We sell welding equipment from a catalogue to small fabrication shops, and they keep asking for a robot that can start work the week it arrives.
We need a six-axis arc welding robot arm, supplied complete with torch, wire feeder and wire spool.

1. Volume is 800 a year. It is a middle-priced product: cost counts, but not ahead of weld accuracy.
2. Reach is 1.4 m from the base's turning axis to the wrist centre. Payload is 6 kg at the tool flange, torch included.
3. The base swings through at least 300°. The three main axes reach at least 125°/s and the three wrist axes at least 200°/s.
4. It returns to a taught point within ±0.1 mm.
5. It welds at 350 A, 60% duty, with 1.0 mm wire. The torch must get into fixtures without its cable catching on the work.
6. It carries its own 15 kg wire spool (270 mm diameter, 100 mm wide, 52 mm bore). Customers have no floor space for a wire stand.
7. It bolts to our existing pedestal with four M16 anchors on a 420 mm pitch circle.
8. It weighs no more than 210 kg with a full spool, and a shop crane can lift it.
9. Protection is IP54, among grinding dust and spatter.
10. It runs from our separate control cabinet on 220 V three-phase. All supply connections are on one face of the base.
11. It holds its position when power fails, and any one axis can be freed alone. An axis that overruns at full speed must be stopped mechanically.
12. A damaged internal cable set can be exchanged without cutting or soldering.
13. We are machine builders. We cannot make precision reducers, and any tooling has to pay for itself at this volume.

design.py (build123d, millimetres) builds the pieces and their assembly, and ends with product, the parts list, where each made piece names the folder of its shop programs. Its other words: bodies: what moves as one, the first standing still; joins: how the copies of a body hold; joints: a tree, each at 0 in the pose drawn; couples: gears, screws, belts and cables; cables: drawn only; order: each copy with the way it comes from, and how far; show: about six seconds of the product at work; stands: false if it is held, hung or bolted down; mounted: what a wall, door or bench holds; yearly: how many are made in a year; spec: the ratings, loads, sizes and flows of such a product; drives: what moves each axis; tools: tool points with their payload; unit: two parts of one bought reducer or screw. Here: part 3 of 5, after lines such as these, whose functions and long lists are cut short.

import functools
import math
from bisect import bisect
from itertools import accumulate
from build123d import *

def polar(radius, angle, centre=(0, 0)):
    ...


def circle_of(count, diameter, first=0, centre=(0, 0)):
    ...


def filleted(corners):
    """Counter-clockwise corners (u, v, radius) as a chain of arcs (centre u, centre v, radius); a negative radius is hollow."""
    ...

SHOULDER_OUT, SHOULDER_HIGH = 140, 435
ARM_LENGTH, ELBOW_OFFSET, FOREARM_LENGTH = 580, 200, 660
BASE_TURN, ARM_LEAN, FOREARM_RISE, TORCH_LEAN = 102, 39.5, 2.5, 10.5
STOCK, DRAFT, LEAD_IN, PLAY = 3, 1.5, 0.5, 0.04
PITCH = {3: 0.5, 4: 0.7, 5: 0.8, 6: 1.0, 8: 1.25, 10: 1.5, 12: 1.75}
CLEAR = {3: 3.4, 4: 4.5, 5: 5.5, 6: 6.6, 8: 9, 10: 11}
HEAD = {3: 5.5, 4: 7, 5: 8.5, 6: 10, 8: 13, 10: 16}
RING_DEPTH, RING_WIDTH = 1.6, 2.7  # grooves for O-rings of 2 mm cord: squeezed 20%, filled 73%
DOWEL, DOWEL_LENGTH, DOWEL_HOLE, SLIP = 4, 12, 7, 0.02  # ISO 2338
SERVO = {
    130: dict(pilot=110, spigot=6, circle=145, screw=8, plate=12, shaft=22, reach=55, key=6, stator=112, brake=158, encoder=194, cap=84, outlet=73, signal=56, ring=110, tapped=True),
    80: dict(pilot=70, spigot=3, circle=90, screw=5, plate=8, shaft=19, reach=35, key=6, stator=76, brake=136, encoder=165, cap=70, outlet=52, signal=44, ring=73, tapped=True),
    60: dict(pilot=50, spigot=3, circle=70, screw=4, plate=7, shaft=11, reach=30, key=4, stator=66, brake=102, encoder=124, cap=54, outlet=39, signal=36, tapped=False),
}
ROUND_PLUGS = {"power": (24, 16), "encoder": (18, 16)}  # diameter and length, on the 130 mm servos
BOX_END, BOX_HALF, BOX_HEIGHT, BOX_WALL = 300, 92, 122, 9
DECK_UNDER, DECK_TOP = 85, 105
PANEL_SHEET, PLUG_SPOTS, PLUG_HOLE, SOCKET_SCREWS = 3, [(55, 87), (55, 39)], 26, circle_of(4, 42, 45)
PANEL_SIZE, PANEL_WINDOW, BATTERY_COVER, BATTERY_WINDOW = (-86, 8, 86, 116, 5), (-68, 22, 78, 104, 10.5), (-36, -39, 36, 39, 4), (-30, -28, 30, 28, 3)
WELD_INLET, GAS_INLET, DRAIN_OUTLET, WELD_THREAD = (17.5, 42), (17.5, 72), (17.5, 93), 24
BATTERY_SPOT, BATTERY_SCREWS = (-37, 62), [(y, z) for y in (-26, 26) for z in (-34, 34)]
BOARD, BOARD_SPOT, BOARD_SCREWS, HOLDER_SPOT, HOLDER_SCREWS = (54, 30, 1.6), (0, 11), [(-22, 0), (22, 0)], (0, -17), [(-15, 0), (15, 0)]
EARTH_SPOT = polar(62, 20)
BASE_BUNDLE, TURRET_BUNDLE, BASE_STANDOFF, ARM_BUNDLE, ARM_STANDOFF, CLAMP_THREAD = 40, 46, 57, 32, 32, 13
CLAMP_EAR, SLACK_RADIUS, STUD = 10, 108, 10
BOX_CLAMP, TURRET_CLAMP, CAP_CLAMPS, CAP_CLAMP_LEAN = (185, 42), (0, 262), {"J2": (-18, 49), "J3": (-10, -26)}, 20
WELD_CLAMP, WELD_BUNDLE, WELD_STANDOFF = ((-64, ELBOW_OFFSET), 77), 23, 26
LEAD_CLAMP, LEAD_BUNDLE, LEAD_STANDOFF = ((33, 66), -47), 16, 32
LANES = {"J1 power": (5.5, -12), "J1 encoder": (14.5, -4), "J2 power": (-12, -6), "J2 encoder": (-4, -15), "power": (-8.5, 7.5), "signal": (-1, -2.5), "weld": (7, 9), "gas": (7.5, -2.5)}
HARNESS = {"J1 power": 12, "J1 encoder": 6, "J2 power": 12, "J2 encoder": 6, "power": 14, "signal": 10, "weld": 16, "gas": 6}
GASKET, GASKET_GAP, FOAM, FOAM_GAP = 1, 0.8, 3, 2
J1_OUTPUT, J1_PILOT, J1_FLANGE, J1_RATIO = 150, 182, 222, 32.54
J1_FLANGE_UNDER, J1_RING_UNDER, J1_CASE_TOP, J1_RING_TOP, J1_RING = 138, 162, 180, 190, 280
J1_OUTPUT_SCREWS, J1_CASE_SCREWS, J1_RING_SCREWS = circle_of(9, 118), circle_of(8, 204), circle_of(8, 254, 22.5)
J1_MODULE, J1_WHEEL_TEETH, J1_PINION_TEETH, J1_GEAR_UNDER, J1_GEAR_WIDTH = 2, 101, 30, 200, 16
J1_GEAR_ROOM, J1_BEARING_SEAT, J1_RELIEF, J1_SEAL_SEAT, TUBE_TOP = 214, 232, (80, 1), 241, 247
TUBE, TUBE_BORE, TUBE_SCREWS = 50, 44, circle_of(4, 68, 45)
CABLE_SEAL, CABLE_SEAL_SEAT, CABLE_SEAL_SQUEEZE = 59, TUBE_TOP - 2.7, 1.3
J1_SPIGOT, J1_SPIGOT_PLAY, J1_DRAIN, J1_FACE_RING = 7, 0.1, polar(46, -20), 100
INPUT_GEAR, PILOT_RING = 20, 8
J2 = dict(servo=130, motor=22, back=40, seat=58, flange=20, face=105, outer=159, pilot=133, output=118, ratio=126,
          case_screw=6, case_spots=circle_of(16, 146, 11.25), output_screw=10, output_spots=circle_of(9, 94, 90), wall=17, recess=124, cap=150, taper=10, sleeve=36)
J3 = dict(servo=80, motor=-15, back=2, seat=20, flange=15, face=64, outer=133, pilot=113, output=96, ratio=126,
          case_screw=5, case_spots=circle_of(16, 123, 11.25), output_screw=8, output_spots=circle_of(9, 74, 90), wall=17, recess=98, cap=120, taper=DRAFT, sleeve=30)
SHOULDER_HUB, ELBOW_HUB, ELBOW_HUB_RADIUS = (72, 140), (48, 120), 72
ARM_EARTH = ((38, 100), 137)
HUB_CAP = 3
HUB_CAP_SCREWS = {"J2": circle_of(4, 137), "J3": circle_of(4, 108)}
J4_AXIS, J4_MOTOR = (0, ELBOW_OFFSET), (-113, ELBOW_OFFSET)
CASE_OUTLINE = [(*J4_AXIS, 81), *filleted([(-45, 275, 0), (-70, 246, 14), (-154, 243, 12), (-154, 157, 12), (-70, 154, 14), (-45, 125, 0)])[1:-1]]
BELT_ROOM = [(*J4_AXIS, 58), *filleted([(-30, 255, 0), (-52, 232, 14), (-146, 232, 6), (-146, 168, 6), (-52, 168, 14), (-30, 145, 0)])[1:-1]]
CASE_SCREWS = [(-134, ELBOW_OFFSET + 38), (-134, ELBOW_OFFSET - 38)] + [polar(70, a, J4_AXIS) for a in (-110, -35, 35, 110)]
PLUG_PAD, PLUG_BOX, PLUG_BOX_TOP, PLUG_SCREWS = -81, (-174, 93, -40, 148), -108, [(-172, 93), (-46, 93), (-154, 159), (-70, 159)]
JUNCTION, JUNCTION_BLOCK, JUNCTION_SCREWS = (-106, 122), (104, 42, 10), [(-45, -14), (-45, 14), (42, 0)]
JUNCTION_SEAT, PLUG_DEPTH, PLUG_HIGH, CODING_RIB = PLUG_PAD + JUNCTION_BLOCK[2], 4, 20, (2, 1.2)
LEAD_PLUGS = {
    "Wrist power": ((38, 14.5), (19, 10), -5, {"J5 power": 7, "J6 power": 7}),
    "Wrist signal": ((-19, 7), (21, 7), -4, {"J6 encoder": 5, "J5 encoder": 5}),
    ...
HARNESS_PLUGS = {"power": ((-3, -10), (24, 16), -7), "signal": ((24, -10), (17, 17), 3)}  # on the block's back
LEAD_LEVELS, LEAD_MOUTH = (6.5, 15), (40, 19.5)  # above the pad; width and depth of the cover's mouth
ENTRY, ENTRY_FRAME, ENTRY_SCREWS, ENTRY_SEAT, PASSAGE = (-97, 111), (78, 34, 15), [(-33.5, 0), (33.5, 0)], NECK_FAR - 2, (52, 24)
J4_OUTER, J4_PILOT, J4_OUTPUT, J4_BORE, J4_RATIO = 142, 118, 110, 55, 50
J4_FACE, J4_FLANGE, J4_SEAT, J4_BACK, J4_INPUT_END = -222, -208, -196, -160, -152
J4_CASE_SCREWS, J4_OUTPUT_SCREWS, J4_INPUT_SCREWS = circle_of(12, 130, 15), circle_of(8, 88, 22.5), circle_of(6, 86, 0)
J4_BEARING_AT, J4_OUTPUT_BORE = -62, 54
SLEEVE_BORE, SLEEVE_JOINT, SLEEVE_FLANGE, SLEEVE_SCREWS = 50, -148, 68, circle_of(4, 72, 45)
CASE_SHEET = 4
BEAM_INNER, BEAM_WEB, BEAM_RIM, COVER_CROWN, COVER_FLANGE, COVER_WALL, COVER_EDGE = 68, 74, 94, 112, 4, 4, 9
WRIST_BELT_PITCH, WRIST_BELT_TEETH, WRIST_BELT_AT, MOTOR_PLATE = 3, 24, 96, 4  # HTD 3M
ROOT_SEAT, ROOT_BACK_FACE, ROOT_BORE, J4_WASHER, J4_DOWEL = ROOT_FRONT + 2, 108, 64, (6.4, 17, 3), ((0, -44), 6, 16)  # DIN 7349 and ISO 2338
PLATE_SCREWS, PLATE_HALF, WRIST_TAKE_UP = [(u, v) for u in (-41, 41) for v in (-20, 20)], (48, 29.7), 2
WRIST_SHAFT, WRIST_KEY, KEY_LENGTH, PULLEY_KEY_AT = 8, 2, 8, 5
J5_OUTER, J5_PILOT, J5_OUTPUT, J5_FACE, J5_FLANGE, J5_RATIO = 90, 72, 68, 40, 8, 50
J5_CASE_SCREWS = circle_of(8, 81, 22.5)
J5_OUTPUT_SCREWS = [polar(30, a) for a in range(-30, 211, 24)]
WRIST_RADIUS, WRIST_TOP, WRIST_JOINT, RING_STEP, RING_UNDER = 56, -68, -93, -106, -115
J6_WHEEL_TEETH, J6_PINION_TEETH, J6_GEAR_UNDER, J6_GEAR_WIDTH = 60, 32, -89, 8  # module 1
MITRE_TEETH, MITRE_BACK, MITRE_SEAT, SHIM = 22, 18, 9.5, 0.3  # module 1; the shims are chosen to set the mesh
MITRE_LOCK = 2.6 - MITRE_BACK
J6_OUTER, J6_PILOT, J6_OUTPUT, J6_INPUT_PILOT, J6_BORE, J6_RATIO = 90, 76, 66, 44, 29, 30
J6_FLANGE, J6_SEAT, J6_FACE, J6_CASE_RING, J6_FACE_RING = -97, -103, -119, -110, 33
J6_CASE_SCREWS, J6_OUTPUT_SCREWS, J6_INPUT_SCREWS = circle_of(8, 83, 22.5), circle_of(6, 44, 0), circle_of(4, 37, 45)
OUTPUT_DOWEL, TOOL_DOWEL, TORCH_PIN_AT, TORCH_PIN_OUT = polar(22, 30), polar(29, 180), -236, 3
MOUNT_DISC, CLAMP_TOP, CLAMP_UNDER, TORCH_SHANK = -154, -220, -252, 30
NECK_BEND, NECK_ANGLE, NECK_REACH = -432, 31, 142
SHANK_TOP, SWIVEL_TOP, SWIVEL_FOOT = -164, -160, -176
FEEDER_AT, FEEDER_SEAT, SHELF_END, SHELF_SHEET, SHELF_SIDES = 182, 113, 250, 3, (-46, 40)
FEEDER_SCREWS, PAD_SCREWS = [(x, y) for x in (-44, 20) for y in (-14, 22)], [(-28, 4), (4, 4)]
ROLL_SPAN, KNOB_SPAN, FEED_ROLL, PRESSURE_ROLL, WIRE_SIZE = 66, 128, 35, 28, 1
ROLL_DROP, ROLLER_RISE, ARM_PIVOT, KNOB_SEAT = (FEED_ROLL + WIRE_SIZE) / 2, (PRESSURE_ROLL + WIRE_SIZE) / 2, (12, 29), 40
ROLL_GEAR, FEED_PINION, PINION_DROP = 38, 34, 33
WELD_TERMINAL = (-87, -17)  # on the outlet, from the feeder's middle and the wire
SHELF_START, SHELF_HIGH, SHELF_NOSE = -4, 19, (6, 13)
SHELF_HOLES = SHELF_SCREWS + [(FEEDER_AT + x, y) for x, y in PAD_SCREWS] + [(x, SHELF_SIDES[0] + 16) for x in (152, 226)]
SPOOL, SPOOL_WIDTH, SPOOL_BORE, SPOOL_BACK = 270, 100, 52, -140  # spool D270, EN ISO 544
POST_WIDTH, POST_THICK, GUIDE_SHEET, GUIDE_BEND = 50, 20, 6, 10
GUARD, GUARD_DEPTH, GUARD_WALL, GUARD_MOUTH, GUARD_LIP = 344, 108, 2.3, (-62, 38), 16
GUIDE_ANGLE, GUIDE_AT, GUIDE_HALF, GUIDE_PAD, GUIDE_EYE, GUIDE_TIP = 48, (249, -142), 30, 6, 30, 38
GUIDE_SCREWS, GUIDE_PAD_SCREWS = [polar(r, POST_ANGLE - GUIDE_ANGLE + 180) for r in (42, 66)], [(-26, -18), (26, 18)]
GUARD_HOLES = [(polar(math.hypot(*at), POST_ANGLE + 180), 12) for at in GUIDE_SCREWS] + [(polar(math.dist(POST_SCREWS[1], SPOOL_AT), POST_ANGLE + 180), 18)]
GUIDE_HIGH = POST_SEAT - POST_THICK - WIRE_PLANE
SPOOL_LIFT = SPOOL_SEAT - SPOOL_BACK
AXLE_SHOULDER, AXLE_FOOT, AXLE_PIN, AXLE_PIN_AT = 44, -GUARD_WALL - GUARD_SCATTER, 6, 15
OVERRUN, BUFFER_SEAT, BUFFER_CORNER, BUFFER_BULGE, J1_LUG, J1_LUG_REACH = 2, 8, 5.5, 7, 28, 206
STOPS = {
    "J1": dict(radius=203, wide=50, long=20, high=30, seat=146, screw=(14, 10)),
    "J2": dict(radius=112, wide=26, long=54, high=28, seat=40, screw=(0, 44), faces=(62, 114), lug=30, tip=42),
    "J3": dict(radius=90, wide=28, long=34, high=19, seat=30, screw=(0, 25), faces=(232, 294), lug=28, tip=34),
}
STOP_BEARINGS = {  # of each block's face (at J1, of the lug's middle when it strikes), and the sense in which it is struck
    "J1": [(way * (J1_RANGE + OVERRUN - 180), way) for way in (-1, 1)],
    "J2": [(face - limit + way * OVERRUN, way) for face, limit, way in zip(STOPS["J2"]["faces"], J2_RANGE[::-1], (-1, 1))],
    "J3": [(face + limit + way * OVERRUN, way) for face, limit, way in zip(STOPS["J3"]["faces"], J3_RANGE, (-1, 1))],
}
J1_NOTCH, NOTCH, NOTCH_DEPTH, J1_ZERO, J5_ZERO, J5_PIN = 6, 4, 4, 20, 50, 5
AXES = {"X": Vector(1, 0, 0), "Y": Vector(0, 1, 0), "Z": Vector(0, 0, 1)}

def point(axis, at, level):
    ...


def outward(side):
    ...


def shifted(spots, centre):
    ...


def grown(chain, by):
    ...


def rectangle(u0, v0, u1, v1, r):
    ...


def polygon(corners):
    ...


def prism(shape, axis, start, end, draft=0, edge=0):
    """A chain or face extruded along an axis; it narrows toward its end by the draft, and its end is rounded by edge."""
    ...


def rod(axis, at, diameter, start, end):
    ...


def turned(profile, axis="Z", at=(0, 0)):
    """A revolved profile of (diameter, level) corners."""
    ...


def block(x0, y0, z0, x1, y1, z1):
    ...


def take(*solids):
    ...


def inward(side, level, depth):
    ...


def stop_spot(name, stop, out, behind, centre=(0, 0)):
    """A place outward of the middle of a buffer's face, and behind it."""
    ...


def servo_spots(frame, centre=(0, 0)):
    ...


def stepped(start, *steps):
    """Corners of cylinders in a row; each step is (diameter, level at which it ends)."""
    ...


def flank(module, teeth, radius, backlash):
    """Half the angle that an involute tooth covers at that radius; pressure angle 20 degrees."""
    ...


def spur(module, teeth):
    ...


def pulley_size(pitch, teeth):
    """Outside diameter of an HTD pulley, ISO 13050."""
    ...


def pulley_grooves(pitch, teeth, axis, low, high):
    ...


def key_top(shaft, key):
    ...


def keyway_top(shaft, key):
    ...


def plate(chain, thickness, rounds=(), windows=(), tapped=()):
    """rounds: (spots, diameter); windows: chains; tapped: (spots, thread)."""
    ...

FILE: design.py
def make_belt_cover_gasket():
    with BuildPart() as gasket:
        plate(CASE_OUTLINE, GASKET, [(CASE_SCREWS, CLEAR[4])], [BELT_ROOM])
    return gasket.part


def make_battery_cover():
    with BuildPart() as cover:
        plate(rectangle(*BATTERY_COVER), PANEL_SHEET, [(BATTERY_SCREWS + shifted(BOARD_SCREWS, BOARD_SPOT), CLEAR[3])], tapped=[(shifted(HOLDER_SCREWS, HOLDER_SPOT), 3)])
    return cover.part


def make_battery_board():
    with BuildPart() as board:
        plate(rectangle(-BOARD[0] / 2, -BOARD[1] / 2, BOARD[0] / 2, BOARD[1] / 2, 2), BOARD[2], [(BOARD_SCREWS, 3.2)])
    return board.part


def hub_cap(name, joint):
    with BuildPart() as cap:
        plate([(0, 0, joint["cap"] / 2 - 0.3)], HUB_CAP, [(HUB_CAP_SCREWS[name], CLEAR[4]), ([(CAP_CLAMPS[name][0], -CAP_CLAMPS[name][1])], CLEAR[8])])
    return cap.part


def make_shoulder_cap():
    return hub_cap("J2", J2)


def make_elbow_cap():
    return hub_cap("J3", J3)


def make_belt_cover():
    with BuildPart() as cover:
        plate(CASE_OUTLINE, CASE_SHEET, [(CASE_SCREWS, CLEAR[4]), ([J4_AXIS], J4_OUTPUT_BORE)], tapped=[(shifted(SLEEVE_SCREWS, J4_AXIS), 4)])
    return cover.part


def make_motor_plate():
    with BuildPart() as sheet:
        slots = [[(u + way * WRIST_TAKE_UP, v, CLEAR[4] / 2) for way in (-1, 1)] for u, v in PLATE_SCREWS]
        plate(rectangle(-PLATE_HALF[0], -PLATE_HALF[1], *PLATE_HALF, 6), MOTOR_PLATE, [([(0, 0)], SERVO[60]["pilot"] + 0.3)], slots, [(servo_spots(60), 4)])
    return sheet.part


def make_j4_nut_plate():
    """The J4 motor's screws draw it against the inside of the belt case, wherever the belt's tension puts the motor."""
    half = PLATE_HALF[1]
    with BuildPart() as sheet:
        plate(rectangle(-half, -half, half, half, 6), MOTOR_PLATE, [([(0, 0)], SERVO[60]["pilot"] + 0.3)], tapped=[(servo_spots(60), 4)])
    return sheet.part


def make_guide_pad():
    with BuildPart() as pad:
        plate(rectangle(-38, -29, 38, 29, 6), GUIDE_PAD, [(GUIDE_PAD_SCREWS, CLEAR[5]), ([(0, 0)], 12.4)])
    return pad.part


def bend(axis, centre, radius, thickness, first, start, end):
    """A quarter round of sheet about a line along the axis, from the bearing first."""
    inner, outer = ([polar(r, first + a, centre) for a in (0, 45, 90)] for r in (radius, radius + thickness))
    return prism(Face(Wire([Edge.make_three_point_arc(*inner), Edge.make_line(inner[2], outer[2]), Edge.make_three_point_arc(*outer[::-1]), Edge.make_line(outer[0], inner[0])])), axis, start, end)


def make_feeder_shelf():
    t, (near, far) = SHELF_SHEET, SHELF_SIDES
    with BuildPart() as shelf:
        add(block(SHELF_START, near + 2 * t, 0, SHELF_END, far - 2 * t, t))
        add([bend("X", (near + 2 * t, 2 * t), t, t, 180, SHELF_START, SHELF_END), bend("X", (far - 2 * t, 2 * t), t, t, 270, SHELF_START, SHELF_END)])
        lip = polygon([(SHELF_START, 2 * t), (SHELF_END, 2 * t), (SHELF_END, SHELF_NOSE[1]), (SHELF_END - SHELF_NOSE[0], SHELF_HIGH), (SHELF_START, SHELF_HIGH)])
        add([prism(lip, "Y", y, y + t) for y in (near, far - t)])
        take(*[rod("Z", at, CLEAR[6], 0, t) for at in SHELF_HOLES])
    return shelf.part


def guide_arm_corners(end):
    """The arm's outline up to the line x = end."""
    u, v = GUIDE_AT
    return [(-82, -28, 10), (-10, -34, 30), (u - 40, v - GUIDE_HALF, 30), (end, v - GUIDE_HALF, 0), (end, v + GUIDE_HALF, 0), (u - 26, v + GUIDE_HALF, 20), (16, 32, 30), (-82, 18, 10)]


def make_guide_arm():
    t, (u, v), over = GUIDE_SHEET, GUIDE_AT, GUIDE_SHEET + GUIDE_BEND
    with BuildPart() as arm:
        with BuildSketch() as web:
            Polygon(*[c[:2] for c in guide_arm_corners(u - over)], align=None)
            for x, y, r in guide_arm_corners(u - over):
                if r:
                    fillet(web.vertices().sort_by_distance((x, y))[0], r)
        extrude(amount=t)
        add(bend("Y", (u - over, over), GUIDE_BEND, t, 270, v - GUIDE_HALF, v + GUIDE_HALF))
        add(block(u - t, v - GUIDE_HALF, over, u, v + GUIDE_HALF, GUIDE_HIGH + GUIDE_TIP))
        take(rod("Z", (0, 0), CLEAR[10], 0, t), rod("Z", (AXLE_PIN_AT, 0), AXLE_PIN + 0.3, 0, t), *[rod("Z", at, CLEAR[6], 0, t) for at in GUIDE_SCREWS], rod("X", (v, GUIDE_HIGH), GUIDE_EYE, u - t, u))
        take(*[rod("X", (v - b, GUIDE_HIGH + a), 5, u - t, u) for a, b in GUIDE_PAD_SCREWS])
    return arm.part


def guard_form(by=0, depth=GUARD_DEPTH):
    """The guard's inside, grown by a wall; it opens toward +z."""
    radius = GUARD / 2 - GUARD_WALL - GUARD_DEPTH * math.tan(math.radians(3)) + by + (depth - GUARD_WALL) * math.tan(math.radians(3))
    return prism([(0, 0, radius)], "Z", depth, GUARD_WALL - by, 3, 10 + by)


def make_spool_guard():
    with BuildPart() as guard:
        add(guard_form(GUARD_WALL))
        take(guard_form())
        take(prism(polygon([(0, 0), polar(300, GUARD_MOUTH[0]), polar(300, sum(GUARD_MOUTH) / 2), polar(300, GUARD_MOUTH[1])]), "Z", GUARD_LIP, GUARD_DEPTH + 1))
        take(rod("Z", (0, 0), AXLE_SHOULDER + 0.5, -1, 5), *[rod("Z", at, d, -1, 5) for at, d in GUARD_HOLES])
    return guard.part




def solid_of(*solids, less=()):
    with BuildPart() as part:
        add(list(solids))
        if less:
            take(*less)
    return part.part


def round_part(axis, *profile, less=()):
    return solid_of(turned(profile, axis), less=less)


def hexagon(across, low, high):
    return prism(polygon(circle_of(6, across / math.cos(math.pi / 6))), "Z", low, high)


def drilled(side, spots, diameter, top, depth):
    return [rod(side, at, diameter, top, inward(side, top, depth)) for at in spots]


def tapped(side, spots, size, top, depth, male=False):
    return [dict(male=male, d=size, pitch=PITCH.get(size, 2), **{"from": tuple(point(side, at, top)), "to": tuple(point(side, at, inward(side, top, depth)))}) for at in spots]


@functools.cache
def cap_screw(size, length):
    """ISO 4762."""
    head, edge = HEAD[size], size / 10
    return round_part("Z", (0, -length), (size - 2 * edge, -length), (size, edge - length), (size, 0), (head, 0), (head, size - edge), (head - 2 * edge, size), (0, size),
                      less=[hexagon(0.8 * size, 0.45 * size, size)])


@functools.cache
def button_screw(size, length):
    """ISO 7380."""
    return round_part("Z", (0, -length), (size, -length), (size, 0), (1.75 * size, 0), (1.75 * size, 0.1 * size), (1.4 * size, 0.35 * size), (0.85 * size, 0.55 * size), (0, 0.55 * size),
                      less=[hexagon(0.62 * size, 0.2 * size, size)])


@functools.cache
def set_screw(size, length):
    """ISO 4026."""
    return round_part("Z", (0, -length), (0.77 * size, -length), (size, 0.12 * size - length), (size, 0), (0, 0), less=[hexagon(size / 2, -length / 2.5, 0)])


def washer(inside, outside, thickness):
    return round_part("Z", (inside, 0), (outside, 0), (outside, thickness), (inside, thickness))


def dowel_pin(d, length):
    """ISO 2338."""
    return round_part("Z", (0, 0), (d - 0.8, 0), (d, 0.4), (d, length - 0.4), (d - 0.8, length), (0, length))


def o_ring(inside, cord=2):
    return Solid.make_torus((inside + cord) / 2, cord / 2)


def ring_groove(pilot, start):
    """Steps of a pilot with an O-ring groove in it."""
    return (pilot, start), (pilot - 2 * RING_DEPTH, start + RING_WIDTH)


def face_groove(axis, inside, face, floor):
    return turned([(inside, face), (inside, floor), (inside + 2 * RING_WIDTH, floor), (inside + 2 * RING_WIDTH, face)], axis)


def lip_seal(shaft, outside, width):
    """DIN 3760 form A, open toward -z."""
    return round_part("Z", (outside, 0), (outside, width), (shaft + 1, width), (shaft, 1), (shaft + 2, 0), (shaft + 3, width - 1), (outside - 2, width - 1), (outside - 2, 0))


def inner_ring(inside, outside, width):
    return round_part("Z", *stepped(0, (inside + 0.32 * (outside - inside), width)), (inside + 0.6, width), (inside, width - 0.3), (inside, 0.3), (inside + 0.6, 0))


def outer_ring(inside, outside, width):
    race, rim = inside + 0.32 * (outside - inside) + 0.06, outside - 0.25 * (outside - inside)
    return round_part("Z", (outside - 0.6, 0), (outside, 0.3), (outside, width - 0.3), (outside - 0.6, width), *stepped(width, (rim, width - 0.3), (race, 0.3), (rim, 0)))


def servo_section(frame, low, high):
    """A length of a small servo's square body, with the corners scooped for the flange screws."""
    servo = SERVO[frame]
    return prism(rectangle(-frame / 2, -frame / 2, frame / 2, frame / 2, 3), "Z", low, high).cut(
        *[prism([(*polar(servo["circle"] / 2, a), HEAD[servo["screw"]] / 2 + 1.5), (*polar(1.2 * frame, a), frame / 2)], "Z", low, high) for a in range(45, 360, 90)])


def servo_stator(frame):
    servo = SERVO[frame]
    plate_end, end = -servo["plate"], -servo["stator"]
    with BuildPart() as stator:
        add(prism(rectangle(-frame / 2, -frame / 2, frame / 2, frame / 2, frame / 12), "Z", plate_end, 0) & rod("Z", (0, 0), 1.27 * frame, plate_end, 0))
        add(turned([(0, 0), (servo["pilot"], 0), (servo["pilot"], servo["spigot"] - LEAD_IN), (servo["pilot"] - 1, servo["spigot"]), (0, servo["spigot"])]))
        if frame == 130:
            add(rod("Z", (0, 0), 120, plate_end, end))
            with PolarLocations(0, 4):
                add([prism(rectangle(48, y - 5, 64.5, y + 5, 3), "Z", plate_end, end + 28) for y in (-32, 32)])
                add([rod("Z", (59, y), 9, end + 28, end + 22) for y in (-32, 32)])
                add([block(58, -1.2, end, 65, 1.2, end + 24).rotate(Axis.Z, a) for a in range(-18, 19, 6)])
        else:
            add(servo_section(frame, end, plate_end))
        take(turned([(0, servo["spigot"]), *stepped(servo["spigot"], (servo["shaft"] + 4.06, plate_end - 4), (0.55 * frame + 1, end)), (0, end)]))
        take(*drilled("+Z", servo_spots(frame), CLEAR[servo["screw"]], 0, servo["plate"]))
    return stator.part


def servo_brake(frame):
    servo = SERVO[frame]
    start, end = -servo["stator"], -servo["brake"]
    with BuildPart() as brake:
        if frame == 130:
            add(turned([(0, start), (120, start), (118, start - 12), (104, start - 16), (102, end + 3), (96, end), (0, end)]))
            with PolarLocations(0, 4, 45):
                add([rod("Z", (51, 0), 14, start, end + 14), rod("Z", (52, 0), 8, end + 14, end + 9)])
            add(prism(rectangle(48, -15, servo["outlet"], 15, 3), "Z", end + 2, end + 30))  # power socket
        else:
            add(servo_section(frame, end, start))
        take(rod("Z", (0, 0), servo["shaft"] + 4.06, start, end), rod("Z", (0, 0), 0.6 * frame + 1, start - 14, start - 19))
    return brake.part


def servo_encoder(frame):
    servo = SERVO[frame]
    start, end = -servo["brake"], -servo["encoder"]
    with BuildPart() as encoder:
        add(prism([(0, 0, servo["cap"] / 2)], "Z", start, end, edge=frame / 26))
        add(prism(rectangle(0, -frame / 9, servo["signal"], frame / 9, 2), "Z", start - 2, end + 4))
        with PolarLocations(0, 4, 30):  # the cap's ears and screw heads
            add([prism([(servo["cap"] / 2 - 4, 0, 5), (servo["cap"] / 2 + 3, 0, 3)], "Z", start, start - 3), rod("Z", (servo["cap"] / 2 + 3, 0), 5, start - 3, start - 5)])
        take(rod("Z", (0, 0), 0.6 * servo["cap"], start, end + 8))
    return encoder.part

def servo_plug(frame):
    """The power and brake plug of a small servo, with its two screws."""
    outlet, end = SERVO[frame]["outlet"], -SERVO[frame]["stator"]
    return solid_of(prism(rectangle(-10, end + 4, 10, end + 26, 2), "X", frame / 2, outlet, edge=1), *[rod("X", (way * 6.5, end + 15 + way * 7.5), 3, outlet - 1, outlet + 0.8) for way in (-1, 1)])


def round_plug(part):
    """The screw-locked power or encoder plug of a large servo."""
    d, length = ROUND_PLUGS[part]
    return round_part("Z", (0, 0), *stepped(0, (d - 3, 2), (d, length / 2), (d - 4, length / 2 + 2), (d - 2, length - 2)), (d - 6, length), (0, length))


def servo_rotor(frame):
    """Shaft, magnets, brake disc and code disc."""
    servo = SERVO[frame]
    shaft, journal, shoulder = servo["shaft"], servo["shaft"] + 4, servo["spigot"] + 1
    with BuildPart() as rotor:
        add(turned([(0, -servo["brake"] - 8), *stepped(-servo["brake"] - 8, (0.5 * servo["cap"], -servo["brake"] - 6), (journal, -servo["stator"] - 18.8), (0.6 * frame, -servo["stator"] - 14.2),
                    (journal, 0.2 - servo["stator"]), (0.55 * frame, -servo["plate"] - 4.2), (journal, shoulder), (shaft, servo["reach"] - LEAD_IN)), (shaft - 1, servo["reach"]), (0, servo["reach"])]))
        add(block(0, 0.01 - servo["key"] / 2, shoulder + 4, key_top(shaft, servo["key"]), servo["key"] / 2 - 0.01, servo["reach"] - 3))
        if servo["tapped"]:
            take(*drilled("+Z", [(0, 0)], 6, servo["reach"], 19))
    return rotor.part


def cycloid_case(joint):
    back, rim, inner = joint["back"], joint["seat"] + joint["flange"], joint["output"] + 0.06
    return round_part("Y", *stepped(back, *ring_groove(joint["pilot"], back + PILOT_RING), (joint["pilot"], joint["seat"]), (joint["outer"], rim), (joint["output"] + 9, rim + 6)),
                      *stepped(rim + 6, (inner, rim - 0.1), (inner - 6, back + 9.1), (inner, back)), less=drilled("+Y", joint["case_spots"], CLEAR[joint["case_screw"]], rim, joint["flange"]))


def cycloid_output(joint):
    back, face, sleeve_end = joint["back"], joint["face"], joint["motor"] + SERVO[joint["servo"]]["reach"] + 6
    groove = face_groove("Y", 50, face, face - RING_DEPTH)
    return round_part("Y", *stepped(back + 1, (joint["output"], back + 9), (joint["output"] - 6, joint["seat"] + joint["flange"]), (joint["output"], face)),
                      *stepped(face, (23, sleeve_end), (joint["sleeve"] + 2, back + 1)), less=[groove, *drilled("+Y", joint["output_spots"], joint["output_screw"], face, 21)])


def cycloid_input(joint):
    servo = SERVO[joint["servo"]]
    start, tip = joint["motor"] + servo["spigot"] + 1, joint["motor"] + servo["reach"]
    return round_part("Y", *stepped(start, (joint["sleeve"], tip + 5), (22, tip + INPUT_GEAR)), *stepped(tip + INPUT_GEAR, (CLEAR[6], tip + 0.5), (servo["shaft"] + 0.02, start)),
                      less=[block(0, start, -servo["key"] / 2, keyway_top(servo["shaft"], servo["key"]), tip, servo["key"] / 2)])


def make_j1_case():
    return round_part("Z", *stepped(DECK_TOP + 8, (J1_PILOT, J1_FLANGE_UNDER), (J1_FLANGE, J1_RING_UNDER), *ring_groove(J1_PILOT, J1_RING_UNDER + PILOT_RING), (J1_PILOT, J1_CASE_TOP)),
                      *stepped(J1_CASE_TOP, (J1_OUTPUT + 0.06, 167.9), (J1_OUTPUT - 9.94, 130.1), (J1_OUTPUT + 0.06, DECK_TOP + 8)),
                      less=drilled("-Z", J1_CASE_SCREWS, CLEAR[8], J1_FLANGE_UNDER, J1_RING_UNDER - J1_FLANGE_UNDER))


def make_j1_output():
    groove = face_groove("Z", J1_FACE_RING, DECK_TOP, DECK_TOP + RING_DEPTH)
    return round_part("Z", *stepped(DECK_TOP, (J1_OUTPUT, 130), (J1_OUTPUT - 10, 168), (J1_OUTPUT, J1_CASE_TOP - 1)), *stepped(J1_CASE_TOP - 1, (70.06, 160), (57, DECK_TOP)),
                      less=[groove, rod("Z", J1_DRAIN, 6, DECK_TOP, J1_CASE_TOP), *drilled("-Z", J1_OUTPUT_SCREWS, 10, DECK_TOP, 19)])


def make_j1_centre_gear():
    top = J1_GEAR_UNDER + J1_GEAR_WIDTH
    return solid_of(prism(spur(J1_MODULE, J1_WHEEL_TEETH), "Z", J1_GEAR_UNDER, top), turned([(0, 160.1), *stepped(160.1, (70, J1_BEARING_SEAT - 10), (65, J1_BEARING_SEAT - 0.5)), (0, J1_BEARING_SEAT - 0.5)]),
                    less=[rod("Z", (0, 0), TUBE + 3, 150, 240), turned([(84, top), (88, top - 8), (176, top - 8), (180, top)])])


def make_j4_case():
    return round_part("X", *stepped(J4_FLANGE, (J4_OUTER, J4_SEAT), (J4_PILOT, J4_BACK)), *stepped(J4_BACK, (70.06, J4_BACK - 6), (J4_OUTPUT + 0.06, -180.1), (J4_OUTPUT - 5.94, -203.9), (J4_OUTPUT + 0.06, J4_FLANGE)),
                      less=drilled("-X", J4_CASE_SCREWS, CLEAR[5], J4_FLANGE, J4_SEAT - J4_FLANGE))


def make_j4_output():
    return round_part("X", *stepped(J4_FACE, (J4_OUTPUT, -204), (J4_OUTPUT - 6, -180), (J4_OUTPUT, -174)), *stepped(-174, (71, -201), (J4_OUTPUT_BORE, J4_FACE)),
                      less=drilled("-X", J4_OUTPUT_SCREWS, 6, J4_FACE, 15) + drilled("-X", [J4_DOWEL[0]], J4_DOWEL[1] + SLIP, J4_FACE, J4_DOWEL[2] / 2 + 1))


def make_j4_wave_generator():
    return round_part("X", *stepped(-200.9, (70, J4_BACK - 8), (80, J4_BACK - 6.1), (70, J4_BACK + 0.1), (96, J4_INPUT_END)), (J4_BORE, J4_INPUT_END), (J4_BORE, -200.9),
                      less=drilled("+X", J4_INPUT_SCREWS, 4, J4_INPUT_END, 7))


def make_j5_case():
    top = BEAM_WEB + J5_FLANGE
    return round_part("Y", *stepped(J5_FACE + 7.1, (J5_PILOT, BEAM_WEB), (J5_OUTER, top)), *stepped(top, (12.06, BEAM_WEB), (62, 56), (54.06, J5_FACE + 7.1)),
                      less=drilled("+Y", J5_CASE_SCREWS, CLEAR[4], top, J5_FLANGE))


def make_j5_output():
    return round_part("Y", (0, J5_FACE), *stepped(J5_FACE, (J5_OUTPUT, J5_FACE + 7), (54, 56.1), (61, 60), (50, 72)), *stepped(72, (48, 58), (12.06, 50)), (0, 50),
                      less=drilled("-Y", J5_OUTPUT_SCREWS, 3, J5_FACE, 6))


def make_j5_wave_generator():
    top = BEAM_WEB + J5_FLANGE
    return solid_of(turned([(0, 50.1), *stepped(50.1, (12, 64), (47, BEAM_WEB - 0.1), (12, top), (WRIST_SHAFT, 104)), (0, 104)], "Y"), on(Location(), "+Y", (0, 0), top + PULLEY_KEY_AT) * make_shaft_key())


def make_j6_case():
    return round_part("Z", *stepped(RING_UNDER, *ring_groove(J6_PILOT, J6_CASE_RING), (J6_PILOT, J6_SEAT), (J6_OUTER, J6_FLANGE)),
                      *stepped(J6_FLANGE, (J6_INPUT_PILOT + 0.06, J6_FLANGE - 3), (J6_OUTPUT + 0.06, -106.1), (60.06, -110.9), (J6_OUTPUT + 0.06, RING_UNDER)),
                      less=drilled("+Z", J6_CASE_SCREWS, CLEAR[3], J6_FLANGE, J6_FLANGE - J6_SEAT))


def make_j6_output():
    return round_part("Z", *stepped(J6_FACE, (J6_OUTPUT, -111), (60, -106), (J6_OUTPUT, -101)), *stepped(-101, (51, -109), (J6_BORE, J6_FACE)),
                      less=[face_groove("Z", J6_FACE_RING, J6_FACE, J6_FACE + RING_DEPTH), *drilled("-Z", J6_OUTPUT_SCREWS, 4, J6_FACE, 8), *drilled("-Z", [OUTPUT_DOWEL], DOWEL + SLIP, J6_FACE, DOWEL_HOLE)])


def make_j6_wave_generator():
    top = J6_GEAR_UNDER + 1.5
    return round_part("Z", *stepped(-108.9, (50, J6_FLANGE - 3.1), (J6_INPUT_PILOT, top)), (J6_BORE, top), (J6_BORE, -108.9), less=drilled("+Z", J6_INPUT_SCREWS, 3, top, 7))


def make_shaft_key():
    """DIN 6885 A, as it lies in a wrist shaft along z."""
    top = key_top(WRIST_SHAFT, WRIST_KEY)
    return solid_of(prism([(0, way * (KEY_LENGTH - WRIST_KEY) / 2, WRIST_KEY / 2 - 0.01) for way in (-1, 1)], "X", top - WRIST_KEY, top))


def hub_keyway(shaft, key, low, high):
    return block(0, -key / 2, low, keyway_top(shaft, key), key / 2, high)


def make_mitre_gear():
    """Module 1, with the apex at the origin and the hub toward -z."""
    cone, virtual, toe = MITRE_TEETH / math.sqrt(2), MITRE_TEETH * math.sqrt(2), 0.72
    heel, up = Vector(MITRE_TEETH / 2, 0, -MITRE_TEETH / 2), Vector(1, 0, 1).normalized()
    side = [polar(cone + h, flank(1, virtual, cone + h, 0.16)) for h in (-1.6, -0.6, 0, 0.5, 0.95)]
    corners = [heel + up * (u - cone) + Vector(0, v, 0) for u, v in side + [(u, -v) for u, v in side[::-1]]]
    tooth = Solid.make_loft([Wire.make_polygon([c * k for c in corners]) for k in (0.995, toe)], ruled=True)
    root, back = heel - up * 1.25, heel - up * 2.5
    hub = turned([(8, -MITRE_BACK), (16, -MITRE_BACK), (16, back.Z), (2 * back.X, back.Z), (2 * root.X, root.Z), (2 * root.X * (toe - 0.01), root.Z * (toe - 0.01)), (8, root.Z * (toe - 0.01))])
    return solid_of(hub, *[tooth.rotate(Axis.Z, 360 * k / MITRE_TEETH) for k in range(MITRE_TEETH)], less=[rod("Y", (0, MITRE_LOCK), 3, 0, 8), hub_keyway(WRIST_SHAFT, WRIST_KEY, -MITRE_BACK, 0)])


def timing_pulley(pitch, teeth, shaft, key, hub, width, outer_flange=True):
    """The hub lies from z = 0 to hub, with the keyway toward +x and the set screw toward +y; the teeth follow behind a flange."""
    outside, end = pulley_size(pitch, teeth), hub + 1 + width + outer_flange
    rim = [(12 if shaft == WRIST_SHAFT else 17, 2), (22, hub), (outside + 5, hub + 1), (outside, hub + 1 + width)] + [(outside + 5, end)] * outer_flange
    return round_part("Z", *stepped(0, *rim), (shaft, end), (shaft, 0),
                      less=[rod("Y", (0, PULLEY_KEY_AT), 4, 0, 11), hub_keyway(shaft, key, 0, end), pulley_grooves(pitch, teeth, "Z", hub + 1, hub + 1 + width)])


def timing_belt(axis, pitch, wheels, middle, width):
    """wheels: (centre, teeth)."""
    inside = [(*at, pulley_size(pitch, teeth) / 2) for at, teeth in wheels]
    return solid_of(prism(grown(inside, 0.35 * pitch), axis, middle - width / 2, middle + width / 2), less=[prism(inside, axis, middle - width, middle + width)])


def make_grease_nipple():
    """DIN 71412 A, M6."""
    return solid_of(hexagon(7, 0, 3), turned([(0, -5), (6, -5), (6, 0), (4.5, 0), (4.5, 5), (6.5, 7), (4, 10), (0, 10)]))


def make_pin_hole_plug():
    """It keeps dust out of the far belt room, and is pulled out for J5's zero pin."""
    return round_part("Z", (0, -12), *stepped(-12, (J5_PIN, 0), (7, 1.5)), (0, 1.5))


def make_drain_banjo():
    """An M6 hollow screw through a swivel eye, with a spout toward +x."""
    return solid_of(turned([(0, -6), *stepped(-6, (6, 0), (10, 10)), (0, 10)]), hexagon(8, 10, 13), rod("X", (0, 5), 6, 0, 14), less=[rod("Z", (0, 0), 3.5, -6, 7), rod("X", (0, 5), 3.5, 0, 14)])


def make_drain_bulkhead():
    return solid_of(hexagon(14, 0, 7), turned([(0, -18), *stepped(-18, (6, -11), (10, 0)), (0, 0)]), less=[rod("Z", (0, 0), 6, -1, 7), rod("Z", (0, 0), 3.5, -18, 0)])


def buffer(name):
    """Its screw is at the origin, out of the lug's reach, and its longer side lies along +x."""
    sizes = STOPS[name]
    (across, along), high, middle = sorted((sizes["wide"], sizes["long"])), sizes["high"], math.dist(sizes["screw"], (0, sizes["long"] / 2))
    return solid_of(prism(rectangle(middle - along / 2, -across / 2, middle + along / 2, across / 2, BUFFER_CORNER), "Z", 0, high, edge=1.5),
                    less=[rod("Z", (0, 0), CLEAR[6], 0, high), rod("Z", (0, 0), HEAD[6] + 1, BUFFER_SEAT, high)])


def make_gas_bulkhead():
    return solid_of(hexagon(14, 0, 7), turned([(0, -18), *stepped(-18, (8, -11), (10, 0), (11, 16)), (0, 16)]), less=[rod("Z", (0, 0), 4, -18, 16)])


def connector_keys(bearings, width):
    return [block(13, -width / 2, 4, 16, width / 2, 18).rotate(Axis.Z, bearing) for bearing in bearings]


def panel_socket(keys):
    return solid_of(prism(rectangle(-19, -19, 19, 19, 3), "Z", 0, 4), rod("Z", (0, 0), PLUG_HOLE, -18, 0), rod("Z", (0, 0), 28, 4, 18), *connector_keys(*keys), less=drilled("+Z", SOCKET_SCREWS, CLEAR[3], 4, 4))


def cable_plug(keys):
    return solid_of(prism(rectangle(-19.5, -19.5, 19.5, 19.5, 6), "Z", 8, 66, 2, 3), less=[rod("Z", (0, 0), 28, 8, 18), *connector_keys(keys[0], keys[1] + 0.2)])


def make_plug_gland():
    return solid_of(hexagon(33, 66, 74), rod("Z", (0, 0), 30, 74, 82), hexagon(34, 82, 106), turned([(0, 106), (33, 106), (24, 118), (0, 118)]), less=[rod("Z", (0, 0), 18, 90, 118)])


def coded(at, size, rib, low, high, play=0):
    """A plug's body with its coding rib."""
    (x, y), (u, v), (width, out) = at, (side / 2 + play for side in size), CODING_RIB
    return block(x - u, y - v, low, x + u, y + v, high).fuse(block(x + rib - width / 2 - play, y, low, x + rib + width / 2 + play, y + v + out, high))


def lead_plug(name):
    """Its leads leave sideways, toward the cover's mouth, and its latch is at the other end."""
    at, size, rib, _ = LEAD_PLUGS[name]
    (x, y), (u, v), face = at, (side / 2 for side in size), JUNCTION_BLOCK[2]
    return solid_of(coded(at, size, rib, face - PLUG_DEPTH, face), block(x - u, y - v, face, x + u, y + v, face + PLUG_HIGH), block(x - u - 1.5, y - 2, face + 1, x - u, y + 2, face + PLUG_HIGH - 4))


def harness_plug(name):
    return solid_of(coded(*HARNESS_PLUGS[name], -PLUG_HIGH, PLUG_DEPTH))


def make_junction():
    length, width, high = JUNCTION_BLOCK
    ways = [coded(*plug[:3], high - PLUG_DEPTH, high, 0.05) for plug in LEAD_PLUGS.values()] + [coded(*plug, 0, PLUG_DEPTH, 0.05) for plug in HARNESS_PLUGS.values()]
    return solid_of(prism(rectangle(-length / 2, -width / 2, length / 2, width / 2, 6), "Z", 0, high),
                    less=ways + drilled("+Z", JUNCTION_SCREWS, CLEAR[3], high, high) + drilled("+Z", JUNCTION_SCREWS, HEAD[3] + 1, high, 4))


def junction_leads():
    """Each lead's diameter, and the x, y and z on the elbow at which it leaves its plug."""
    return {lead: (d, JUNCTION[0] + u + size[0] / 2, PLUG_PAD - level, JUNCTION[1] + v) for (u, v), size, _, leads in LEAD_PLUGS.values() for (lead, d), level in zip(leads.items(), LEAD_LEVELS)}


def make_lead_grommet():
    """Slit to each hole. The cover's wall lies in its groove and squeezes it on to the gasket and round the leads."""
    (width, depth), end, seat = LEAD_MOUTH, PLUG_BOX[2], PLUG_PAD - GASKET_GAP
    low, high = JUNCTION[1] - width / 2, JUNCTION[1] + width / 2
    return solid_of(block(end - 8.5, seat - depth - 1.5, low, end + 1, seat, high),
                    less=[block(end - 6.5, seat - depth - 2, low, end - 1.7, seat - depth - 0.5, high), *[rod("X", (y, z), d, end - 9, end + 2) for d, _, y, z in junction_leads().values()]])


def harness_spot(name):
    return shifted([HARNESS_PLUGS[name][0]], JUNCTION)[0]


def make_entry_frame():
    (x, z), (length, width, high) = ENTRY, ENTRY_FRAME
    return solid_of(prism(rectangle(x - length / 2, z - width / 2, x + length / 2, z + width / 2, 6), "Y", ENTRY_SEAT, ENTRY_SEAT + high, edge=1),
                    *[turned([(0, ENTRY_SEAT), (HARNESS[name] + 12, ENTRY_SEAT), (HARNESS[name] + 4, ENTRY_SEAT + high + 8), (0, ENTRY_SEAT + high + 8)], "Y", harness_spot(name)) for name in HARNESS_PLUGS],
                    less=drilled("-Y", shifted(ENTRY_SCREWS, ENTRY), CLEAR[5], ENTRY_SEAT, high) + [rod("Y", harness_spot(name), HARNESS[name], ENTRY_SEAT, ENTRY_SEAT + high + 8) for name in HARNESS_PLUGS])


def make_cable_seal():
    """Slit to each hole. The turret's clamp squeezes it round the cables, and its skirt lies on the turret over the cable tube."""
    seat, top = CABLE_SEAL_SEAT - CABLE_SEAL_SQUEEZE, TURRET_CLAMP[1] + 10
    return round_part("Z", *stepped(seat, (CABLE_SEAL, top - 20), (TURRET_BUNDLE, top)), (0, top), (0, TUBE_TOP + 3), (CABLE_SEAL - 4, TUBE_TOP + 3), (CABLE_SEAL - 4, seat),
                      less=[rod("Z", at, HARNESS[name], seat, top) for name, at in LANES.items()])


def make_weld_socket():
    """Type 50-70, IEC 60974-12, with its 13 mm pin; the lead is clamped in its back."""
    return round_part("Z", (0, -28), *stepped(-28, (20, -12), (WELD_THREAD, 0), (34, 10), (13, 32)), (0, 32))


def make_weld_plug():
    return round_part("Z", (13, 10), (30, 10), (32, 14), (32, 55), (22, 90), (0, 90), (0, 32), (13, 32))


def make_weld_lug():
    """DIN 46235, 70 mm2, with its barrel toward +x."""
    return solid_of(prism(rectangle(-10, -10, 22, 10, 3), "Z", 0, 4), rod("X", (0, 8), 17, 16, 44), less=[rod("Z", (0, 0), 8.4, 0, 4)])


def nut(across, size, high):
    return solid_of(hexagon(across, 0, high), less=[rod("Z", (0, 0), size, 0, high)])


def stud_clamp(bundle, standoff):
    """A hinged, rubber-lined band, drawn shut by one screw, on a stand-off with an M6 stud; the cables run along y."""
    ear = bundle / 2 + 8
    return solid_of(rod("Y", (0, standoff), bundle + 6, -7, 7), block(0, -6, standoff - 2.5, ear + 5, 6, standoff + 2.5), rod("Z", (ear, 0), 7, standoff, standoff + 5.5),
                    hexagon(11, 0, standoff - bundle / 2 - 1), rod("Z", (0, 0), 6, -STUD, 0), less=[rod("Y", (0, standoff), bundle, -8, 8)])


def cable_clamp(bundle, standoff, heads=1):
    """Two rubber-lined halves, drawn together by a screw in each ear, on a tapped stand-off; the cables run along y. heads: -1 if the screws are turned from the stand-off's side."""
    ear = bundle / 2 + CLAMP_EAR
    return solid_of(rod("Y", (0, standoff), bundle + 8, -10, 10), block(-ear - 6, -9, standoff - 3, ear + 6, 9, standoff + 3), hexagon(13, 0, standoff - bundle / 2 - 1),
                    *[rod("Z", (x, 0), 10, standoff + 3 * heads, standoff + 7 * heads) for x in (-ear, ear)], less=[rod("Y", (0, standoff), bundle, -11, 11), *drilled("-Z", [(0, 0)], 8, 0, CLAMP_THREAD)])


def make_earth_lug():
    return solid_of(prism([(0, 0, 5), (10, 0, 2.5)], "Z", 0, 1), rod("X", (0, 3), 5.6, 8, 18), less=[rod("Z", (0, 0), 5.3, 0, 1)])


def make_cell_holder():
    return solid_of(block(-28.5, -8.5, 0, 28.5, 8.5, 13), less=[rod("X", (0, 11.65), 14.6, -25.15, 25.15), block(-25.15, -6.8, 11.5, 25.15, 6.8, 14), block(-20, -3.5, 2, 20, 3.5, 8),
                                                               *drilled("+Z", HOLDER_SCREWS, CLEAR[3], 2, 2)])


def make_cell():
    return round_part("Z", (0, 0), *stepped(0, (14.3, 49.1), (5.1, 50.3)), (0, 50.3))


def along_neck(reach):
    """A place on the torch neck's straight end, with +z toward the arc."""
    return Pos(0, 0, NECK_BEND) * Rot(0, 180 + NECK_ANGLE, 0) * Pos(0, 0, reach)


def make_torch_shank():
    """Its shoulder lies on the mount, and the mount's pin enters its key slot."""
    key_slot = prism([(0, TORCH_PIN_AT + by, (DOWEL + SLIP) / 2) for by in (-2, 2)], "X", -TORCH_SHANK / 2 - 1, TORCH_PIN_OUT + 0.5 - TORCH_SHANK / 2)
    return solid_of(turned([(0, -256), *stepped(-256, (TORCH_SHANK, CLAMP_TOP), (34, -196), (29, -186), (33, -180), (26, SHANK_TOP)), (0, SHANK_TOP)]), block(10, -8, -188, 21, 8, -179),
                    less=[rod("Z", (0, 0), 22, SWIVEL_FOOT, SHANK_TOP), rod("Z", (0, 0), 6, -256, SWIVEL_FOOT), key_slot])


def make_torch_swivel():
    """The torch cable ends in it, and stays untwisted while J6 turns."""
    return round_part("Z", *stepped(SWIVEL_FOOT + 0.05, (21.94, SHANK_TOP + 0.05), (26, SWIVEL_TOP)), (6, SWIVEL_TOP), (6, SWIVEL_FOOT + 0.05))


def make_torch_collar():
    return round_part("Z", *stepped(-272, (38, -263), (36, -261), (38, -256)), (6, -256), (6, -272))


def make_torch_body():
    return solid_of(prism(polygon(circle_of(8, 45, 22.5)), "Z", -312, -272), turned([(0, -319), (41, -319), (41, -312), (0, -312)]), prism(rectangle(15, -12, 30, 12, 2), "Z", -310, -282),
                    *[rod("X", (y, z), 4.5, 30, 32) for y in (-7, 7) for z in (-307, -285)], less=[rod("Z", (0, 0), 6, -320, -270)])


def make_torch_boot():
    return round_part("Z", (6, -319), (42, -319), (42, -325), (30, -330), (30, -332), (37, -334), (37, -337), (29, -340), (6, -340))


def make_torch_socket():
    return round_part("Z", *stepped(-350, (33, -347), (29, -340)), (6, -340), (6, -350))


def make_neck_clamp():
    return solid_of(prism(rectangle(-22, -14, 18, 14, 3), "Z", -376, -350), rod("Y", (-2, -369), 9, -18, -14), rod("Y", (-3, -356), 5, -15, -14),
                    less=[block(-23, -15, -363.5, -4, 15, -362.3), block(-5, -15, -363.5, 11, -9, -362.3), rod("Z", (0, 0), 6, -377, -349), prism(polygon(circle_of(6, 4.6, 0, (-2, -369))), "Y", -18, -15)])


def make_torch_neck():
    with BuildPart() as neck:
        with BuildLine():
            FilletPolyline((0, 0, -376), (0, 0, NECK_BEND), along_neck(66).position, radius=50)
        with BuildSketch(Plane.XY.offset(-376)):
            Circle(8.5)
            Circle(3, mode=Mode.SUBTRACT)
        sweep()
    return neck.part


def make_nozzle_seat():
    return round_part("Z", (6, 66), (19, 66), (19, 80), (6, 80), less=[rod("Y", (0, 73), 5, -10, -6)])


def make_gas_nozzle():
    return round_part("Z", *stepped(80, (19.5, 96), (18.6, 97), (21, 108), (20, 109), (21, 120)), (17, NECK_REACH), (14, NECK_REACH), (17, 120), (17, 90), (6, 90), (6, 80))


def make_contact_tip():
    return solid_of(turned([(0, 90), *stepped(90, (12, 112), (8, NECK_REACH - 6)), (5, NECK_REACH - 1), (1.2, NECK_REACH - 1), (1.2, NECK_REACH + 12), (0, NECK_REACH + 12)]),
                    less=[rod("Z", (0, 0), 6, 90, 106), rod("X", (0, 102), 3.5, -7, 7), rod("Y", (0, 96), 3.5, -7, 7)])  # gas outlets


FEED_SHAFTS = [(x, ELBOW_OFFSET - ROLL_DROP) for x in (-ROLL_SPAN / 2, ROLL_SPAN / 2)] + [(0, ELBOW_OFFSET - PINION_DROP)]
KNOB_SPOTS = [(way * KNOB_SPAN / 2, -6) for way in (-1, 1)]
FEEDER_THREADS = [("-Z", FEEDER_SCREWS, 6, FEEDER_SEAT, 12), ("+Z", KNOB_SPOTS, 6, ELBOW_OFFSET + 12, 6.5),
                  *[(side, [(0, ELBOW_OFFSET)], 10, way * (KNOB_SPAN / 2 + 7), 10) for side, way in (("-X", -1), ("+X", 1))]]


def make_feeder_body():
    z = ELBOW_OFFSET
    with BuildPart() as feeder:
        add(prism(filleted([(-69, z - 68, 26), (69, z - 68, 26), (69, z + 36, 5), (-69, z + 36, 5)]), "Y", 30, -2, edge=2))
        take(prism(filleted([(-62, z - 61, 20), (62, z - 61, 20), (58, z + 38, 3), (20, z + 38, 3), (12, z + 14, 3), (-12, z + 14, 3), (-20, z + 38, 3), (-58, z + 38, 3)]), "Y", -3, 9))
        add(prism(rectangle(-54, -24, 30, 32, 4), "Z", FEEDER_SEAT, z - 66))
        add([block(x - 7, -10.5, z - 12, x + 7, 10, z + 12) for x in (-KNOB_SPAN / 2, 0, KNOB_SPAN / 2)])
        add([rod("Y", (x, z - 47), 15, 3, 10) for x in (-38, 38)] + [rod("Y", (way * ARM_PIVOT[0], z + ARM_PIVOT[1]), 8, -11, 0) for way in (-1, 1)])
        add(turned([(0, 30), (70, 30), (70, 46), (116, 50), (120, 54), (120, 76), (112, 82), (40, 84), (36, 94), (0, 94)], "Y", (0, z - 4)))  # disc motor
        bridge = prism(rectangle(-19, z + 17, 19, z + 38, 4), "Y", -11, -14).cut(prism([(0, z + 10, 5.5), (0, z + 22, 5.5)], "Y", -10, -15))
        add([bridge, *[rod("Y", (way * ARM_PIVOT[0], z + ARM_PIVOT[1]), 7, -14, -17) for way in (-1, 1)], *[rod("Y", (x, z - 35), 7, 6, 10) for x in (-54, 54)]])
        take(*[prism(polygon(circle_of(6, 3.5, 0, (way * ARM_PIVOT[0], z + ARM_PIVOT[1]))), "Y", -17, -15) for way in (-1, 1)], *[block(-4.5, -11, z + by, 4.5, -6, z + by + 7) for by in (-9, 2)])
        take(rod("X", (0, z), 3, -75, 75), *[rod("Y", (x, z - 47), 8, 2, 8) for x in (-38, 38)], *[hole for thread in FEEDER_THREADS for hole in drilled(*thread)])
        take(*drilled("-Y", FEED_SHAFTS, 8.06, 9, 12))
    return feeder.part


def make_feed_roll():
    return round_part("Y", (0, 19), *stepped(19, (8, 8.95), (ROLL_GEAR, 3), (FEED_ROLL, -7)), (6, -7), (6, 3), (0, 3))


def make_feed_pinion():
    return round_part("Y", (0, 19), *stepped(19, (8, 8.95), (FEED_PINION, 3)), (0, 3))


def make_roll_knob():
    return solid_of(prism([(0, 0, 14)], "Y", -7, -27, 3, 2), rod("Y", (0, 0), 6, -7, 1), less=[rod("Y", at, 3, -10, -28) for at in circle_of(12, 28.5)])


def pressure_arm(way):
    """From the wire's axis; way is 1 on the inlet side. The knob's spring bears on its tip, and its roller on the wire."""
    roller, pivot, stem = (way * ROLL_SPAN / 2, ROLLER_RISE), (way * ARM_PIVOT[0], ARM_PIVOT[1]), way * KNOB_SPAN / 2
    return solid_of(rod("Y", roller, PRESSURE_ROLL, -6, 2.5), prism(polygon(circle_of(6, 11.5, 0, roller)), "Y", -10, -15), prism([(*pivot, 6), (*roller, 8), (stem - way * 9, KNOB_SEAT - 4.5, 4)][::way], "Y", -10, -6),
                    prism([(stem + by, -6, 7) for by in (-way * 6, 0)], "Z", KNOB_SEAT - 3.5, KNOB_SEAT), less=[rod("Y", pivot, 8, -11, 0), rod("Z", (stem, -6), 8.4, KNOB_SEAT - 9, KNOB_SEAT)])


def make_pressure_knob():
    return solid_of(turned([(0, 6), *stepped(6, (6, 12), (8, KNOB_SEAT)), (14, KNOB_SEAT), (16, 58), (22, 60), (21, 87), (18, 89), (0, 89)]), less=[rod("Z", at, 2.5, 62, 90) for at in circle_of(10, 22)])

def make_feeder_outlet():
    x, under = WELD_TERMINAL
    return solid_of(turned([(0, -63), *stepped(-63, (10, -71), (18, -80), (26, -94), (22, -104)), (0, -104)], "X"), block(x - 13, -8.5, under - 3, x + 13, 8.5, 0),  # terminal pad, whose cheeks keep the lug from turning
                    less=[rod("X", (0, 0), 4, -104, -63), block(x - 10.1, -9, under - 3, x + 10.1, 9, under), *drilled("-Z", [(x, 0)], 8, under, 13)])


def make_feeder_inlet():
    return round_part("X", (4, 63), (10, 63), (10, 71), (14, 71), (14, 78), (22, 80), (26, 90), (26, 108), (20, 112), (22, 120), (17, 124), (15, 170), (11, 170), (11, 130), (4, 130))


def make_conduit_end():
    return solid_of(turned([(4, -22), (12, -22), (12, 0), (20, 0), (20, 5), (16, 5), (16, 16), (22, 18), (22, 40), (18, 44), (14, 100), (11, 100), (11, 50), (4, 50)]))


def make_spool_axle():
    """The spool holder's fixed part, with +z toward the nut. Its shoulder passes the guard and stands on the steel guide arm, where a pin keeps it from turning."""
    return solid_of(turned([(0, AXLE_FOOT), *stepped(AXLE_FOOT, (AXLE_SHOULDER, 0), (56, 6), (30, 100), (36, 104)), (0, 104)]), rod("Z", polar(AXLE_PIN_AT, GUIDE_ANGLE), AXLE_PIN, AXLE_FOOT - 5, AXLE_FOOT),
                    less=drilled("-Z", [(0, 0)], 10, AXLE_FOOT, 18))


def make_spool_hub():
    end = SPOOL_LIFT + SPOOL_WIDTH
    return solid_of(turned([*stepped(6.05, (56, 20), (110, SPOOL_LIFT), (SPOOL_BORE - 0.4, end - 12), (48, end + 8)), *stepped(end + 8, (37, 99.95), (30.1, 6.05))]), rod("Z", (0, 44.5), 10, SPOOL_LIFT, SPOOL_LIFT + 14))


def make_spool_nut():
    return solid_of(prism([(0, 0, 43)], "Z", 0, 22, 4, 3), rod("Z", (0, 0), 36, 22, 28), less=[rod("Z", (0, 0), 48, 0, 20), *[rod("Z", at, 30, 5, 30) for at in circle_of(8, 98, 22.5)]])


def make_spool():
    with BuildPart() as spool:
        add(turned([(SPOOL_BORE, 0), *stepped(0, (SPOOL, 4), (152, SPOOL_WIDTH - 5), (SPOOL, SPOOL_WIDTH)),
                    *stepped(SPOOL_WIDTH, (SPOOL - 6, SPOOL_WIDTH - 2), (150, SPOOL_WIDTH), (144, 30), (62, SPOOL_WIDTH - 10), (SPOOL_BORE, 0))[:-1]]))
        with PolarLocations(0, 24):
            add(block(74, -0.8, SPOOL_WIDTH - 2, SPOOL / 2 - 2, 0.8, SPOOL_WIDTH))
        with PolarLocations(0, 6):
            add(block(30, -1.5, 29, 73, 1.5, SPOOL_WIDTH - 16))
        take(rod("Z", (0, 44.5), 10.4, 0, 20))
    return spool.part


def make_wire_pack():
    return round_part("Z", (152, 4), (254, 4), (254, SPOOL_WIDTH - 5), (152, SPOOL_WIDTH - 5))


# ---- Where the links stand ----

BASE = Rot(0, 0, BASE_TURN)
TURRET = Location()
SHOULDER_AXIS = Pos(-SHOULDER_OUT, 0, SHOULDER_HIGH)
ARM = SHOULDER_AXIS * Rot(0, ARM_LEAN, 0)
ARM_END = ARM * Pos(0, 0, ARM_LENGTH)
ELBOW = Pos(ARM_END.position) * Rot(0, FOREARM_RISE, 0)
BARREL = ELBOW * Pos(0, 0, ELBOW_OFFSET)
FOREARM = BARREL * Pos(-FOREARM_LENGTH, 0, 0)
WRIST = Pos(FOREARM.position) * Rot(0, TORCH_LEAN, 0)
FEEDER = ELBOW * Pos(FEEDER_AT, 0, 0)


def on(frame, side, at, level, spin=0):
    """A place in a link's frame with its +z toward the side named."""
    return frame * Location(Plane(point(side, at, level), x_dir=AXES["Y" if side[-1] == "X" else "X"], z_dir=outward(side))) * Rot(0, 0, spin)


def screws(frame, side, spots, level, size, length):
    return [on(frame, side, at, level) * cap_screw(size, length) for at in spots]


def locked(hub, height, shaft, size, length):
    """The set screw that holds a keyed hub endwise, a quarter turn from the key."""
    return on(hub, "+Y", (0, height), shaft / 2 + length) * set_screw(size, length)


def buffer_place(name, stop, frame, side):
    """On its screw, with +x toward the block's middle."""
    sizes = STOPS[name]
    screw, middle = (point(side, stop_spot(name, stop, *at), sizes["seat"]) for at in (sizes["screw"], (0, sizes["long"] / 2)))
    return frame * Location(Plane(screw, x_dir=middle - screw, z_dir=outward(side)))


def outlet_place(name, part):
    """Where the power or the encoder lead leaves a motor, with +z along it. Those of J1 and J5 leave sideways."""
    frame, sideways = MOTOR_FRAMES[name], {"J1": -1, "J5": 1}.get(name)
    servo = SERVO[frame]
    power = (servo["outlet"], 15, 16 - servo["brake"]) if frame == 130 else (servo["outlet"], 10, 15 - servo["stator"])
    encoder = (servo["signal"], frame / 9, 1 - (servo["brake"] + servo["encoder"]) / 2)
    x, side, z = power if part == "power" else encoder
    inset = ROUND_PLUGS[part][0] / 2 - 1 if frame == 130 else 4.5
    return on(MOTORS[name], "+Y" if sideways > 0 else "-Y", (x - inset, z), sideways * side) if sideways else on(MOTORS[name], "+X", (0, z), x)


PANEL_FACE = BOX_END + GASKET_GAP + PANEL_SHEET
PANEL = on(BASE, "+X", (0, 0), PANEL_FACE - PANEL_SHEET)
BATTERY = on(BASE, "+X", BATTERY_SPOT, PANEL_FACE + GASKET_GAP)
SQUEEZED = Pos(0, 0, -(GASKET + GASKET_GAP) / 2)
HOLDER = on(BATTERY, "-Z", HOLDER_SPOT, 0)
BASE_CLAMPS = [on(BASE, "-Z", BOX_CLAMP, BOX_HEIGHT - BOX_WALL, 90), on(TURRET, "-Y", TURRET_CLAMP, BASE_STANDOFF)]
ARM_CLAMPS = [on(ARM, "+Y", CAP_CLAMPS["J2"], SHOULDER_HUB[1]), on(ARM_END, "+Y", CAP_CLAMPS["J3"], ELBOW_HUB[1], -CAP_CLAMP_LEAN)]
EARTHS = [on(BASE, "-Z", EARTH_SPOT, DECK_UNDER), on(ARM, "+Y", *ARM_EARTH, 180)]
BANJO, BULKHEAD = on(BASE, "-Z", J1_DRAIN, DECK_UNDER), on(BASE, "+X", DRAIN_OUTLET, PANEL_FACE)
WELD_SOCKET, GAS_BULKHEAD = (on(BASE, "+X", at, PANEL_FACE) for at in (WELD_INLET, GAS_INLET))
WELD_LUG = on(FEEDER, "-Z", (WELD_TERMINAL[0], 0), ELBOW_OFFSET + WELD_TERMINAL[1], -90)
ELBOW_CLAMPS = [on(ELBOW, "+Y", *WELD_CLAMP, -105), on(ELBOW, "-Y", *LEAD_CLAMP, 140)]
STOP_SIDES = {"J1": (BASE, "+Z"), "J2": (SHOULDER_AXIS, "+Y"), "J3": (ELBOW, "+Y")}
BUFFERS = {name: [buffer_place(name, stop, *STOP_SIDES[name]) for stop in STOP_BEARINGS[name]] for name in STOPS}
JUNCTION_PLACE = on(ELBOW, "-Y", JUNCTION, JUNCTION_SEAT)
